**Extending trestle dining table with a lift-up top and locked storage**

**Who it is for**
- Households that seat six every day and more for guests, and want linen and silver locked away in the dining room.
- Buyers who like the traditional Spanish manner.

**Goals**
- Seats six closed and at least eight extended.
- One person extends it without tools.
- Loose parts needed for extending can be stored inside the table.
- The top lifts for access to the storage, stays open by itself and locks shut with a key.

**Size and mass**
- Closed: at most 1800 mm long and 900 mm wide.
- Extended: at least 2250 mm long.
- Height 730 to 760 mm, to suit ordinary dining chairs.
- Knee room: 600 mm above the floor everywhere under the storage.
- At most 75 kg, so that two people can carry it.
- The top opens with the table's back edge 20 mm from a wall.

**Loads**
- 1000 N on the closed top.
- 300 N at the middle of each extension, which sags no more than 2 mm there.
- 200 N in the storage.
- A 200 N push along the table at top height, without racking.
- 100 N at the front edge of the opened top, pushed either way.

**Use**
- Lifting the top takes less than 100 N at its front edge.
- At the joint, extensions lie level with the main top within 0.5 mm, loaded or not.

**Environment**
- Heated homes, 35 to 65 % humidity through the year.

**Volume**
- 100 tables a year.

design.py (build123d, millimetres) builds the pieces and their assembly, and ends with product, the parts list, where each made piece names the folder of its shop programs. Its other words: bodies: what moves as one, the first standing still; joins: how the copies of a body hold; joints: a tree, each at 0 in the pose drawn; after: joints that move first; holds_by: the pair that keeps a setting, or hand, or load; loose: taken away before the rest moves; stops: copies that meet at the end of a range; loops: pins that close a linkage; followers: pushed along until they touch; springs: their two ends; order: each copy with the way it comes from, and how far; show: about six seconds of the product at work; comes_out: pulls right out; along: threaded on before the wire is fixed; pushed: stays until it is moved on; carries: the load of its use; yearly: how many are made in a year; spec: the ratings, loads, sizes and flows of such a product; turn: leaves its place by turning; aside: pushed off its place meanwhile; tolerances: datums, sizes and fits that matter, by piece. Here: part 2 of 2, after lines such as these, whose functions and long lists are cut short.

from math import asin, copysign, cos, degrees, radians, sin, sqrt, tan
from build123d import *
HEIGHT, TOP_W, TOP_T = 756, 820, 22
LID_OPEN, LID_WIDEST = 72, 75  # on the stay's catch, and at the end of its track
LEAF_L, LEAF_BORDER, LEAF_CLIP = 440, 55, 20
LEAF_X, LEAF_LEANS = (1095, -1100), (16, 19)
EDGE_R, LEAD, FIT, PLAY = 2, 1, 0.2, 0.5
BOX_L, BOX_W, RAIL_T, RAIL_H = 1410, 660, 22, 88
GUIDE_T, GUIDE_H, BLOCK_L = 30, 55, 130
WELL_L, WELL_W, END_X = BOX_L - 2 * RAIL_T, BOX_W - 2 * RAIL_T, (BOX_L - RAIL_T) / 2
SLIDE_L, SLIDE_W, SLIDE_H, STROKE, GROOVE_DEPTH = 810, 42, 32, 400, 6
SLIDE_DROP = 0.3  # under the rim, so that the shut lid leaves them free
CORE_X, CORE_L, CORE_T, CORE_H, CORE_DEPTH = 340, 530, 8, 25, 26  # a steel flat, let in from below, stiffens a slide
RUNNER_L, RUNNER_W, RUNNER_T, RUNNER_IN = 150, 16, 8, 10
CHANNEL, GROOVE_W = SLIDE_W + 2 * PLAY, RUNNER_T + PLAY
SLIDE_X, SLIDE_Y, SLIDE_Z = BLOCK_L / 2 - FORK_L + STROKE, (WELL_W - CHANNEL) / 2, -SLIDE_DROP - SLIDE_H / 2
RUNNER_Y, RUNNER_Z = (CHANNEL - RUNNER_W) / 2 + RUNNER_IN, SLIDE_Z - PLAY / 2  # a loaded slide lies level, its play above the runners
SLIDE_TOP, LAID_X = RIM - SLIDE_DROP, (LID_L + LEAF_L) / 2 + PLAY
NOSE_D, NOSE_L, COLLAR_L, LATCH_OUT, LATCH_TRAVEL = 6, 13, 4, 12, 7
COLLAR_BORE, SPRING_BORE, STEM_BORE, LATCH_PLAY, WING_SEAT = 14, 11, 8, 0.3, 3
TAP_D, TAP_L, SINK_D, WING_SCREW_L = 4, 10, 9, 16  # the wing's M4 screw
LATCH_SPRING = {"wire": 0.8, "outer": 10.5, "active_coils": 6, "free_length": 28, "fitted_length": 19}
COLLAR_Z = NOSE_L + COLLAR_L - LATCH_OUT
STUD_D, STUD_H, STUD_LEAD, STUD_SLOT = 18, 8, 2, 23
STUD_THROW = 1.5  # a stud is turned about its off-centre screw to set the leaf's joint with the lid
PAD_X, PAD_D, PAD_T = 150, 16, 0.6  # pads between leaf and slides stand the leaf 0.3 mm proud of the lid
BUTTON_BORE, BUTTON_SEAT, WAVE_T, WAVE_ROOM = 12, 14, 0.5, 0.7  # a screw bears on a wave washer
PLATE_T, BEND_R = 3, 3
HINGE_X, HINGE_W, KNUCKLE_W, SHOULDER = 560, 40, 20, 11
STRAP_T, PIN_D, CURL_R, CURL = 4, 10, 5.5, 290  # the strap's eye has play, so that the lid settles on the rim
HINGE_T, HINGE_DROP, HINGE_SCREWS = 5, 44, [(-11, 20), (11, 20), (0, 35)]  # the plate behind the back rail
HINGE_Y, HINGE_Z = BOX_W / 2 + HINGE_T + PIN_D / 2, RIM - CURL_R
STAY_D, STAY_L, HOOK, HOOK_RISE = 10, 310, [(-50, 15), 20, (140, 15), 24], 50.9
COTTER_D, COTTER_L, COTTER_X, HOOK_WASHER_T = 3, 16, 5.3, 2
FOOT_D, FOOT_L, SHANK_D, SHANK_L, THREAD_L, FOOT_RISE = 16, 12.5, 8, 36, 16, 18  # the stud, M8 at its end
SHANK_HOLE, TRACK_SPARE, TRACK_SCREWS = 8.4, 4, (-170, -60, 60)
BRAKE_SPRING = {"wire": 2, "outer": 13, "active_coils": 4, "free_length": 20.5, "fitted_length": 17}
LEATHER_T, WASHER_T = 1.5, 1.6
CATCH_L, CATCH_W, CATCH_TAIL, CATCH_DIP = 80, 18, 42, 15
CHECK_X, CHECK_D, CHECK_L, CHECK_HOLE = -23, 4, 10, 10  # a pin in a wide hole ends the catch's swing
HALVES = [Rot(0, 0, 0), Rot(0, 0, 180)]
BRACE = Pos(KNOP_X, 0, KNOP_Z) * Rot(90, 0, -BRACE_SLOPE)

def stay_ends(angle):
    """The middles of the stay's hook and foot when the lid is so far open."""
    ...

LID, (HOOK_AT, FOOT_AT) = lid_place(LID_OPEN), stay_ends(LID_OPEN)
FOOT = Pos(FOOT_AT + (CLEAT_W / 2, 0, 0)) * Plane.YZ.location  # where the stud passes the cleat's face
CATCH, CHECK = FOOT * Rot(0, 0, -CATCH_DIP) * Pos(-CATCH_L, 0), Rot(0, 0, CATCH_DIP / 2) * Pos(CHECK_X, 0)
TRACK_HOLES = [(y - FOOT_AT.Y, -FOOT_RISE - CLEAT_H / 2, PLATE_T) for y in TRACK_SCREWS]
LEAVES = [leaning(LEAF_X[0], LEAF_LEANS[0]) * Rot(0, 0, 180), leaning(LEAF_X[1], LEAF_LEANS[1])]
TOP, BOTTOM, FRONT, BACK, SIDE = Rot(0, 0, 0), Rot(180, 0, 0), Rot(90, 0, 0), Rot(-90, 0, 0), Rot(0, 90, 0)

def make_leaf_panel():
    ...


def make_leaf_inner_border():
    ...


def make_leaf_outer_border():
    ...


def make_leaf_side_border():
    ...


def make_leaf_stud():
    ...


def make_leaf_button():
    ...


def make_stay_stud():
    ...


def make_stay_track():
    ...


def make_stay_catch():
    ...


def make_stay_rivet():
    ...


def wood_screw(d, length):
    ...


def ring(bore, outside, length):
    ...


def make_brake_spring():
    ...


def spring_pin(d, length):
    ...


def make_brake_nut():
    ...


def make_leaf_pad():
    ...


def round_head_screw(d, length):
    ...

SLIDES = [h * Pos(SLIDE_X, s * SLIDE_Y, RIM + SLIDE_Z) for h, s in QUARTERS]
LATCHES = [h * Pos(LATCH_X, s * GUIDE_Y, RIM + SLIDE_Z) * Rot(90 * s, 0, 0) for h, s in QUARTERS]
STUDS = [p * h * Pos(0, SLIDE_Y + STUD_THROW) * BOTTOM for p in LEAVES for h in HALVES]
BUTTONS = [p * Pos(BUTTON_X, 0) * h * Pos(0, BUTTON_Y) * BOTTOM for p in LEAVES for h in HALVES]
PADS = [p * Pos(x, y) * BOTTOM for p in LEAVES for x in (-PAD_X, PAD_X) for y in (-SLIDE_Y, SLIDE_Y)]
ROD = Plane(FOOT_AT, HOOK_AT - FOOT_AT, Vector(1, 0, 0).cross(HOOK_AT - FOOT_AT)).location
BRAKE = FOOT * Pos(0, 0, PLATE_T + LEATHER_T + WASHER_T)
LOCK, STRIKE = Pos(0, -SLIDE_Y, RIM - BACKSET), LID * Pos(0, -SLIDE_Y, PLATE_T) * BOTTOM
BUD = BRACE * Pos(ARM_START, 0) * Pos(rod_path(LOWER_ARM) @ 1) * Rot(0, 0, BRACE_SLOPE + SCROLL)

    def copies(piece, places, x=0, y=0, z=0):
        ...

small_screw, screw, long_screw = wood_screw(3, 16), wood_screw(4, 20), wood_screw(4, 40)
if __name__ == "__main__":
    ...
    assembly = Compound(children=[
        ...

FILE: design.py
        *copies(ring(10.5, 20, HOOK_WASHER_T), [Pos(HOOK_AT) * h * SIDE for h in HALVES], 0, 0, COTTER_X - COTTER_D / 2 - HOOK_WASHER_T),  # Hook washer
        *copies(spring_pin(COTTER_D, COTTER_L), [ROD * Pos(STAY_L, y, COTTER_L / 2) for y in (-COTTER_X, COTTER_X)]),  # Hook pin
        FOOT * Pos(0, 0, -LEATHER_T) * make_stay_stud(),  # Stay stud-1
        *copies(ring(SHANK_HOLE, FOOT_D, LEATHER_T), [FOOT * Pos(0, 0, z) for z in (-LEATHER_T, PLATE_T)]),  # Friction washer

        BRAKE * Pos(0, 0, -WASHER_T) * ring(SHANK_HOLE, FOOT_D, WASHER_T),  # Brake washer-1
        BRAKE * make_brake_spring(),  # Brake spring-1
        BRAKE * Pos(0, 0, BRAKE_SPRING["fitted_length"]) * make_brake_nut(),  # Brake nut-1
        FOOT * make_stay_track(),  # Stay track-1
        *[FOOT * Pos(*p) * screw for p in TRACK_HOLES],  # Track screw
        CATCH * Pos(0, 0, -WASHER_T - PLATE_T) * make_stay_catch(),  # Stay catch-1
        CATCH * Pos(0, 0, -WASHER_T) * ring(SHANK_HOLE, FOOT_D, WASHER_T),  # Stay washer-1
        CATCH * make_stay_rivet(),  # Stay rivet-1
        CATCH * CHECK * Pos(0, 0, PLATE_T + LEAD) * spring_pin(CHECK_D, CHECK_L),  # Check pin-1
        *copies(make_leaf_panel(), LEAVES),  # Leaf panel
        *copies(make_leaf_inner_border(), [p * Pos(-LEAF_L / 2, 0) * Rot(0, 0, -90) for p in LEAVES]),  # Leaf inner border
        *copies(make_leaf_outer_border(), [p * Pos(LEAF_L / 2, 0) * Rot(0, 0, 90) for p in LEAVES]),  # Leaf outer border
        *copies(make_leaf_side_border(), [p * q for p in LEAVES for q in (Pos(0, -TOP_W / 2), Pos(0, TOP_W / 2, TOP_T) * BOTTOM)]),  # Leaf side border
        *copies(make_leaf_pad(), PADS),  # Leaf pad
        *copies(make_leaf_stud(), STUDS),  # Leaf stud
        *copies(wood_screw(4, 25), STUDS, 0, STUD_THROW, STUD_H),  # Stud screw
        *copies(make_leaf_button(), BUTTONS),  # Leaf button
        *copies(ring(5.3, 10, WAVE_T), BUTTONS, 0, 0, BUTTON_SEAT),  # Button washer
        *copies(round_head_screw(5, 30), BUTTONS, 0, 0, BUTTON_SEAT + WAVE_ROOM),  # Button screw
    ])


def named(name, *numbers):
    return [f"{name}-{k}" for k in numbers]


def lot(name, count, k=1):
    """The k-th lot of so many copies."""
    return named(name, *range((k - 1) * count + 1, k * count + 1))


def latch(k):
    return [f"{name}-{k}" for name in ("Latch pin", "Latch wing", "Wing dowel", "Wing screw")]


def made(material, finish, *names, **more):
    return {n: {"folder": n.lower().replace(" ", "_"), "material": material, "finish": finish, **more} for n in names}


def bought(item, *names, **more):
    return {n: {"bought": item, **more} for n in names}


def joined(how, one, *others):
    return [[one, other, how] for other in others]


def put(names, way, travel=70, place=TOP):
    return {"put": names, "from": list((place * Pos(*way)).position - place.position), "travel": travel}


def group(name, first, *steps):
    return {"group": name, "steps": [{"put": first}, *steps]}


def seated(copy, place, spring, one, other):
    return {"copy": copy, "from": [one, list(place.position)], "to": [other, list((place * Pos(0, 0, spring["fitted_length"])).position)]}


def held(datums, *faces):
    """A wooden piece's datums, and the faces that are held closer: a point on each, and its band."""
    return {"general": "ISO 2768-mL", "datums": [list(d) for d in datums], "features": [{"at": list(f[:3]), "place": f[3]} for f in faces]}


def stay_swing(angle):
    """How far the stay turns in its eye when the lid goes from the catch to this angle."""
    slope, propped = [degrees(asin((hook - foot).Z / STAY_L)) for hook, foot in map(stay_ends, (angle, LID_OPEN))]
    return slope - propped + angle - LID_OPEN

def leaf_swing(k):
    start, tilt = LEAVES[k - 1].position, radians(90 - LEAF_LEANS[k - 1]) / 2
    laid = SLIDE_TOP + PAD_T
    rise = laid - start.Z + start.Y * tan(tilt)
    return [(start.X + copysign(LAID_X, start.X)) / 2, start.Y / 2, (start.Z + laid - rise) / 2], [0, -sin(tilt), cos(tilt)], rise


X, Y, Z = Vector(1, 0, 0), Vector(0, 1, 0), Vector(0, 0, 1)
ENDS, FOUR, REAR = (1, 2), (1, 2, 3, 4), (2, 3)  # right and left; front right, back right, back left and front left
SIDES = [("Front rail-1", "Guide rail-1", "Lock block-1", (1, 4), -Y), ("Back rail-1", "Guide rail-2", "Centre block-1", REAR, Y)]
LIFT, CARRY = 800, 350
WHOLE_LID = ["Lid panel-1", *lot("Lid cleat", 2), *lot("Lid long border", 2), *lot("Lid end border", 2), "Strike-1",
             *lot("Strike screw", 2), *lot("Hinge strap", 2), *lot("Strap screw", 6), "Stay eye-1", *lot("Eye screw", 3)]
AMBER, BROWN, DARK = "#703a10 walnut", "#4e270e walnut", "#1c130d walnut"  # stains

product = {
    "name": "Lift-top extending trestle table",
    "yearly": 100,
    "pieces": {
        **made("plywood", AMBER, "Lid panel", "Leaf panel", "Floor"),
        **made("walnut", DARK, "Lid long border", "Lid end border", "Leaf inner border", "Leaf outer border", "Leaf side border"),

        **made("walnut", AMBER, "Front rail", "Back rail", "End rail", "Guide rail", "Lock block", "Centre block", "Slide", "Latch wing"),
        **made("walnut", BROWN, "Lid cleat", "Long moulding", "End moulding", "End cleat", "Stay cleat", "Batten",
               "Bearer", "Right leg", "Left leg", "Cross rail", "Stretcher"),
        **made("beech", "beech", "Runner", "Slide stop", "Leaf button"),
        **made("structural steel S355", "blackened steel", "Lower arm", "Upper arm", "Knop", "Bud", "Brace tab", "Hinge strap",
               "Stay", "Stay stud", "Stay track", "Stay catch", "Strike", "Escutcheon"),
        **made("mild steel S235", "blackened steel", "Hinge plate", "Stay eye"),
        **made("mild steel S235", "blackened steel", "Stay rivet", set=True),
        **made("mild steel S235", "zinc steel", "Slide core"),
        **made("brass C360", "brass", "Latch pin", "Leaf stud"),
        **made("spring steel", "blackened steel", "Latch spring", "Brake spring"),
        **bought("beech dowel 10 x 50", "Rail dowel", "Top dowel", "Stretcher dowel", material="beech", finish="beech"),
        **bought("beech dowel 8 x 40", "Corner dowel", "Guide dowel", material="beech", finish="beech"),
        **bought("ISO2338 4x24", "Wing dowel"),
        **bought("round-head wood screw DIN 7996 5 x 30", "Button screw", material="steel", finish="blackened steel",
                 threads=[{"male": True, "d": 5, "pitch": -2.2, "from": [0, 0, -12], "to": [0, 0, -30]}]),
        **bought("WOOD 3x16", "Lock screw", "Strike screw", "Escutcheon screw", finish="blackened steel"),
        **bought("WOOD 4x16", "Strap screw", finish="blackened steel"),
        **bought("WOOD 4x20", "Brace screw", "Hinge screw", "Eye screw", "Track screw", finish="blackened steel"),
        **bought("WOOD 4x25", "Stud screw"),
        **bought("WOOD 4x45", "Stop screw"),
        **bought("WOOD 4x40", "Base screw", "Batten screw"),
        **bought("WOOD 5x60", "Bearer screw"),
        **bought("ISO10642 M4x16", "Wing screw"),
        **bought("spring pin ISO 13337 10 x 40", "Hinge pin", material="spring steel", finish="blackened steel"),
        **bought("spring pin ISO 13337 4 x 10", "Check pin", material="spring steel", finish="blackened steel"),
        **bought("spring pin ISO 13337 3 x 16", "Hook pin", material="spring steel", finish="blackened steel"),
        **bought("leather washer 8.4 x 16 x 1.5", "Friction washer", material="leather", finish="leather"),
        **bought("ISO7089 M8", "Brake washer", "Stay washer", finish="blackened steel"),
        **bought("ISO7089 M10", "Hook washer", finish="blackened steel"),
        **bought("ISO7040 M8", "Brake nut", finish="blackened steel"),
        **bought("DIN137 M5", "Button washer"),
        **bought("brass shim disc 16 x 0.6", "Leaf pad", material="brass", finish="brass"),
        **bought("mortise chest lock with hook bolt and key, 20 mm backset, 4 mm throat", "Lock case", "Lock bolt", "Key", material="brass", finish="brass"),
    },
    "bodies": {
        "frame": ["Stretcher-1"],
        "lid": WHOLE_LID,
        "stay": ["Stay-1", "Stay stud-1", *lot("Hook washer", 2), *lot("Hook pin", 2), "Friction washer-1", "Brake spring-1", "Brake nut-1"],
        "brake": ["Friction washer-2", "Brake washer-1"],
        "catch": ["Stay catch-1"],
        "bolt": ["Lock bolt-1"],
        "key": ["Key-1"],
        **{f"slide {k}": [f"Slide-{k}", f"Slide core-{k}", f"Slide stop-{k}", *lot("Stop screw", 2, k)] for k in FOUR},
        **{f"latch {k}": latch(k) for k in FOUR},
        **{f"leaf {k}": [f"Leaf panel-{k}", f"Leaf inner border-{k}", f"Leaf outer border-{k}", *lot("Leaf side border", 2, k),
                         *lot("Leaf pad", 4, k), *[c for name in ("Leaf stud", "Stud screw", "Button washer", "Button screw") for c in lot(name, 2, k)]] for k in ENDS},
        **{f"button {k}": [f"Leaf button-{k}"] for k in FOUR},
    },
    "joins": [  # wood is glued bare: its glue faces are masked for finishing, and running faces are waxed after gluing
        *joined("glue", "Floor-1", *lot("Long moulding", 2), *lot("End moulding", 2)),
        *joined("glue", "Lid panel-1", *lot("Lid cleat", 2), *lot("Lid long border", 2)),
        *joined("glue", "Stretcher-1", *lot("Stretcher dowel", 6)),
        ["End cleat-1", "End rail-1", "glue"], ["Stay cleat-1", "End rail-2", "glue"],
        *[join for k in ENDS for join in (
            *joined("glue", f"Cross rail-{k}", f"Left leg-{k}", f"Right leg-{k}", *lot("Rail dowel", 4, k), *lot("Stretcher dowel", 3, k)),
            *joined("glue", f"Left leg-{k}", *lot("Rail dowel", 2, 2 * k - 1), *lot("Top dowel", 2, 2 * k - 1)),
            *joined("glue", f"Right leg-{k}", *lot("Rail dowel", 2, 2 * k), *lot("Top dowel", 2, 2 * k)),
            *joined("glue", f"Bearer-{k}", *lot("Top dowel", 4, k)),
            *joined("glue", f"End rail-{k}", *lot("Corner dowel", 4, k), *lot("Guide dowel", 4, k)),
            *joined("glue", f"Lid cleat-{k}", f"Lid end border-{k}", *lot("Lid long border", 2)),
            *joined("glue", f"Leaf panel-{k}", f"Leaf inner border-{k}", f"Leaf outer border-{k}", *lot("Leaf side border", 2, k)),
            *joined("glue", f"Leaf panel-{k}", *lot("Leaf pad", 4, k)),  # epoxy
            [f"Hinge pin-{k}", f"Hinge plate-{k}", "press"],
            *joined("weld", f"Lower arm-{k}", f"Knop-{k}", f"Bud-{k}", f"Brace tab-{2 * k - 1}"),  # TIG
            *joined("weld", f"Upper arm-{k}", f"Knop-{k}", f"Brace tab-{2 * k}"))],
        *[join for rail, guide, block, (a, b), _ in SIDES for join in (
            *joined("glue", rail, block, *named("Runner", a, b), *lot("Corner dowel", 2, a), *lot("Corner dowel", 2, b)),
            *joined("glue", guide, block, *named("Runner", a + 4, b + 4), *lot("Guide dowel", 2, a), *lot("Guide dowel", 2, b)))],
        *[[f"Slide-{k}", f"Slide core-{k}", "glue"] for k in FOUR],  # polyurethane
        *[[f"Latch wing-{k}", f"Wing dowel-{k}", "glue"] for k in FOUR],  # epoxy
        ["Stay-1", "Stay stud-1", "weld"],  # TIG
        ["Friction washer-2", "Brake washer-1", "glue"],
        *joined("press", "Stay-1", *lot("Hook pin", 2)), ["Stay track-1", "Check pin-1", "press"],
        ["Stay rivet-1", "Stay track-1", "stake"],
    ],
    "joints": [
        {"name": "lid", "type": "hinge", "on": "frame", "moves": "lid", "at": [0, HINGE_Y, HINGE_Z], "axis": [1, 0, 0],
         "range": [LID_OPEN - LID_WIDEST, LID_OPEN], "after": {"catch": CATCH_DIP}, "holds_by": ["Friction washer-2", "Stay track-1"]},
        {"name": "stay", "type": "hinge", "on": "lid", "moves": "stay", "at": list(HOOK_AT), "axis": [1, 0, 0],
         "range": [stay_swing(0), stay_swing(LID_WIDEST)], "after": {"catch": CATCH_DIP}},
        {"name": "brake", "type": "slide", "on": "stay", "moves": "brake", "at": list(BRAKE.position), "axis": [1, 0, 0], "range": [-PLAY, PLAY]},
        {"name": "catch", "type": "hinge", "on": "frame", "moves": "catch", "at": list(CATCH.position), "axis": [1, 0, 0], "range": [0, CATCH_DIP]},
        {"name": "lock", "type": "hinge", "on": "frame", "moves": "bolt", "at": list(LOCK.position), "axis": [0, 1, 0],
         "range": [0, 90], "holds_by": ["Lock case-1", "Lock bolt-1"]},
        {"name": "key", "type": "turn-slide", "on": "frame", "moves": "key", "at": list(LOCK.position), "axis": [0, -1, 0],
         "range": {"slide": [0, 60], "turn": [-360, 0]}, "comes_out": True},
        *[{"name": f"latch {k}", "type": "slide", "on": "frame", "moves": f"latch {k}", "at": list(p.position),
           "axis": list(p.z_axis.direction), "range": [0, LATCH_TRAVEL]} for k, p in zip(FOUR, LATCHES)],
        *[{"name": f"slide {k}", "type": "slide", "on": "frame", "moves": f"slide {k}", "at": list(p.position),
           "axis": list(p.x_axis.direction), "range": [-STROKE, 0], "after": {f"latch {k}": LATCH_TRAVEL},
           "holds_by": [f"Latch pin-{k}", f"Slide-{k}"]} for k, p in zip(FOUR, SLIDES)],
        *[{"name": f"leaf {k}", "type": "turn-slide", "on": "frame", "moves": f"leaf {k}", "at": leaf_swing(k)[0],
           "axis": [0, 0, 1], "about": [side * v for v in leaf_swing(k)[1]], "range": {"slide": [0, LIFT], "turn": [0, 180]},
           "after": {f"leaf {k}.slide": LIFT}, "loose": True} for k, side in ((1, 1), (2, -1))],
        *[{"name": f"button {k}", "type": "hinge", "on": f"leaf {(k + 1) // 2}", "moves": f"button {k}", "at": list(p.position),
           "axis": list(-p.z_axis.direction), "holds_by": [f"Button washer-{k}", f"Leaf button-{k}"]} for k, p in zip(FOUR, BUTTONS)],
    ],
    "loops": [{"between": ["frame", "stay"], "type": "slot", "at": list(FOOT.position), "axis": [1, 0, 0], "along": [0, 1, 0]}],
    "followers": [
        {"joint": "lock", "between": ["Lock bolt-1", "Key-1"], "pushed": True},
        {"joint": "brake", "between": ["Friction washer-2", "Stay track-1"], "toward": -1},
    ],
    "springs": [
        seated("Brake spring-1", BRAKE, BRAKE_SPRING, "brake", "stay"),
        *[seated(f"Latch spring-{k}", p * Pos(0, 0, COLLAR_Z), LATCH_SPRING, f"latch {k}", "frame") for k, p in zip(FOUR, LATCHES)],
    ],
    "stops": [
        {"joint": "lid", "at": LID_OPEN, "between": ["Lid panel-1", "Front rail-1"]},
        {"joint": "lid", "at": LID_OPEN - LID_WIDEST, "between": ["Stay stud-1", "Stay track-1"]},
        *[{"joint": "catch", "at": at, "between": ["Stay catch-1", "Check pin-1"]} for at in (0, CATCH_DIP)],
        *[{"joint": f"latch {k}", "at": at, "between": [f"Latch {name}-{k}", guide]}
          for _, guide, _, slides, _ in SIDES for k in slides for name, at in (("wing", 0), ("pin", LATCH_TRAVEL))],
        *[{"joint": f"slide {k}", "at": 0, "between": [f"Slide stop-{k}", f"End rail-{(k + 1) // 2}"]} for k in FOUR],
        *[{"joint": f"slide {k}", "at": -STROKE, "between": [f"Slide-{k}", block]} for _, _, block, slides, _ in SIDES for k in slides],
    ],
    "order": [
        {"put": ["Stretcher-1"]},
        *[step for k, h in zip(ENDS, HALVES) for step in (
            group(f"trestle {k}", [f"Cross rail-{k}"],
                  put(lot("Rail dowel", 2, 2 * k - 1), -Y, place=h), put([f"Left leg-{k}"], -Y, place=h),
                  put(lot("Rail dowel", 2, 2 * k), Y, place=h), put([f"Right leg-{k}"], Y, place=h),
                  put(lot("Top dowel", 4, k), Z), put([f"Bearer-{k}"], Z)),
            put(lot("Stretcher dowel", 3, k), X, place=h), put([f"@trestle {k}"], X, place=h))],
        group("base", ["Floor-1"], put(["Long moulding-1"], -Y), put(["Long moulding-2"], Y), put(["End moulding-1"], X, 150),
              put(["End moulding-2"], -X, 150), put(["Batten-1"], -Z), put(lot("Batten screw", 4), -Z)),
        *[group(rail, [rail], put(named("Runner", *slides), -way)) for rail, _, _, slides, way in SIDES],
        *[group(f"wing {k}", [f"Latch wing-{k}"], put([f"Wing dowel-{k}"], -Z, place=p)) for k, p in zip(FOUR, LATCHES)],
        *[group(f"slide {k}", [f"Slide-{k}"], put([f"Slide core-{k}"], -Z)) for k in FOUR],
        group("box", ["End rail-1"], put(lot("Guide dowel", 4), -X), put(lot("Guide rail", 2), -X),
              put(lot("Guide dowel", 4, 2), -X), put(["End rail-2"], -X),
              *[step for rail, _, block, (a, b), way in SIDES for step in (
                  put(named("Latch spring", a, b), way), put(named("Latch pin", a, b), way),
                  put([f"@wing {a}"], -way), put([f"@wing {b}"], -way), put(named("Wing screw", a, b), -way),
                  put(named("Runner", a + 4, b + 4), way), put([block], way),
                  put(lot("Corner dowel", 2, a) + lot("Corner dowel", 2, b), way), put([f"@{rail}"], way))],
              *[{**put([f"@slide {k}"], X, STROKE, p), "aside": dict.fromkeys(latch(k), list(q.z_axis.direction * LATCH_TRAVEL))}
                for k, p, q in zip(FOUR, SLIDES, LATCHES)],
              put(lot("Slide stop", 4), -Z), put(lot("Stop screw", 8), Z),
              put(["End cleat-1", "Stay cleat-1"], -Z), put(["@base"], -Z), put(lot("Base screw", 16), -Z)),
        put(["@box"], Z), put(lot("Bearer screw", 8), -Z),
        *[step for k, h in zip(ENDS, HALVES) for step in (
            group(f"brace {k}", [f"Knop-{k}"], put([f"Lower arm-{k}"], X, place=h * BRACE), put([f"Upper arm-{k}"], -X, place=h * BRACE),
                  put([f"Brace tab-{2 * k - 1}"], -Z), put([f"Brace tab-{2 * k}"], Z), put([f"Bud-{k}"], X, place=h * BUD)),
            put([f"@brace {k}"], -Y, BOX_W), put(lot("Brace screw", 2, 2 * k - 1), Z), put(lot("Brace screw", 2, 2 * k), -Z))],
        put(["Lock case-1", "Lock bolt-1"], Z), put(lot("Lock screw", 2), Z),
        put(["Escutcheon-1"], -Y), put(lot("Escutcheon screw", 2), -Y), put(["Key-1"], -Y),
        *[step for k in ENDS for step in (  # the hinges are pinned on the bench
            group(f"hinge {k}", [f"Hinge plate-{k}"], put([f"Hinge strap-{k}"], Z), put([f"Hinge pin-{k}"], X)), put([f"@hinge {k}"], Y))],
        put(lot("Hinge screw", 6), Y),
        group("lid", ["Lid panel-1"],
              *[put([f"{name}-{k}"], way, place=LID * h) for name, way in (("Lid cleat", X), ("Lid long border", -Y), ("Lid end border", X))
                for k, h in zip(ENDS, HALVES)],
              *[put(names, -Z, place=LID) for names in (["Strike-1"], lot("Strike screw", 2), ["Stay eye-1"], lot("Eye screw", 3))]),
        put(["@lid"], Z, place=LID), put(lot("Strap screw", 6), -Z, place=LID),
        group("track", ["Stay track-1"], *[put([name], -X) for name in ("Check pin-1", "Stay washer-1", "Stay catch-1", "Stay rivet-1")]),
        group("stay", ["Stay-1"],
              *[put([name], X) for name in ("Stay stud-1", "Friction washer-1", "@track", "Friction washer-2", "Brake washer-1", "Brake spring-1", "Brake nut-1")],
              put(["Hook pin-1"], Z, place=ROD), put(["Hook washer-1"], -X)),
        {"put": ["@stay"], "path": [[120, 0, 0], [0, -25, 90], [0, -BOX_W, 0]]},
        put(lot("Track screw", 3), X), put(["Hook washer-2"], -X), put(["Hook pin-2"], Z, place=ROD),
        *[step for k, p in zip(ENDS, LEAVES) for step in (
            group(f"leaf {k}", [f"Leaf panel-{k}"], put([f"Leaf inner border-{k}"], -X, place=p), put([f"Leaf outer border-{k}"], X, place=p),
                  put([f"Leaf side border-{2 * k - 1}"], -Y, place=p), put([f"Leaf side border-{2 * k}"], Y, place=p),
                  *[put(lot(name, 2, k), -Z, place=p) for name in ("Leaf stud", "Stud screw", "Leaf button", "Button washer", "Button screw")],
                  put(lot("Leaf pad", 4, k), -Z, place=p)),
            put([f"@leaf {k}"], -Y))],
    ],
    "carries": [
        {"on": ["Front rail-1", "Back rail-1", *lot("End rail", 2)], "newtons": 1000},
        {"on": lot("Slide", 2), "newtons": 300},
        {"on": ["Floor-1"], "newtons": 200},
    ],
    "tolerances": {  # the slides' running fit, the latches, the hinges' knuckles and their height
        "Slide": held([(SLIDE_L / 2, CORE_T, -SLIDE_H / 2), (SLIDE_L / 2, -SLIDE_W / 2, RUNNER_T), (SLIDE_L, 0, 0)],
                      *[(SLIDE_L / 2, y * (SLIDE_W - GROOVE_DEPTH) / 2, z * GROOVE_W / 2, 0.15) for y in (-1, 1) for z in (-1, 1)],
                      (SLIDE_L / 2, 0, SLIDE_H / 2, 0.15)),
        "Runner": held([(0, -RUNNER_T / 2, 0)], (0, RUNNER_T / 2, 0, 0.1)),
        "End rail": held([(0, SLIDE_Y, -RAIL_H), (-RAIL_T / 2, 0, -GUIDE_H), (0, WELL_W / 2, -GUIDE_H)],
                         (0, 0, 0, 0.1), *[(0, y, -SLIDE_DROP - SLIDE_H, 0.1) for y in (-SLIDE_Y, SLIDE_Y)]),
        **{rail: held([(END_X, -RAIL_T / 2, -RAIL_H), (BLOCK_L, 0, SLIDE_Z)],
                      *[(x, -RUNNER_IN / 2, RUNNER_Z + RUNNER_T / 2, 0.2) for x in (-SLIDE_X, SLIDE_X)]) for rail in ("Front rail", "Back rail")},
        "Guide rail": held([(WELL_L / 2, GUIDE_T / 2, -GUIDE_H / 2), (0, GUIDE_T / 2, 0), (0, 0, SLIDE_Z)],
                           *[(x, RUNNER_IN / 2, RUNNER_Z + RUNNER_T / 2, 0.2) for x in (-SLIDE_X, SLIDE_X)]),
        "Latch pin": {"datums": [[0, -(STEM_BORE + TAP_D) / 4, GUIDE_T + WING_SEAT]],
                      "features": [{"at": [(d - LATCH_PLAY) / 2, 0, z], "size": "h11"} for d, z in ((COLLAR_BORE, COLLAR_L), (STEM_BORE, GUIDE_T / 2))]},
        "Hinge plate": {"datums": [[0, -HINGE_DROP / 2, 0], [HINGE_W / 3, 0, HINGE_T + PIN_D / 2]],
                        "features": [*[{"at": [x / 3, 0, HINGE_T + PIN_D / 2], "size": [0, 0.25]} for x in (-HINGE_W, HINGE_W)],
                                     *[{"at": [x, -y, LEAD], "position": 0.4} for x, y in HINGE_SCREWS]]},
        "Hinge strap": {"datums": [[0, -HINGE_DROP, 0]], "features": [{"at": [0, 0, STRAP_T + CURL_R], "size": [-0.1, 0.2]}]},
    },
    "spec": {"grams": 65000, "work": [{"drive": "slide 2", "by": "hand", "out": "slide 2", "travel": STROKE}],
             "loads": [{"joint": "lid", "newtons": 100}]},
    "show": [
        {"move": {"catch": CATCH_DIP, **{f"latch {k}": LATCH_TRAVEL for k in REAR}}, "seconds": 0.3},
        {"move": {f"slide {k}": -STROKE for k in REAR}, "seconds": 0.6},
        {"move": {"lid": LID_OPEN}, "seconds": 1.3},
        {"move": {"catch": 0, "key.turn": -360}, "seconds": 0.6},
        {"move": {f"slide {k}": 0 for k in REAR}, "seconds": 0.6},
        {"move": {**{f"latch {k}": 0 for k in REAR}, **{f"leaf {k}.slide": CARRY for k in ENDS}}, "seconds": 0.6},
        {"move": {f"leaf {k}.turn": 180 for k in ENDS}, "seconds": 1},
        {"move": {f"leaf {k}.slide": leaf_swing(k)[2] for k in ENDS}, "seconds": 0.7},
        {"move": {f"button {k}": 90 for k in FOUR}, "seconds": 0.4},
    ],
}
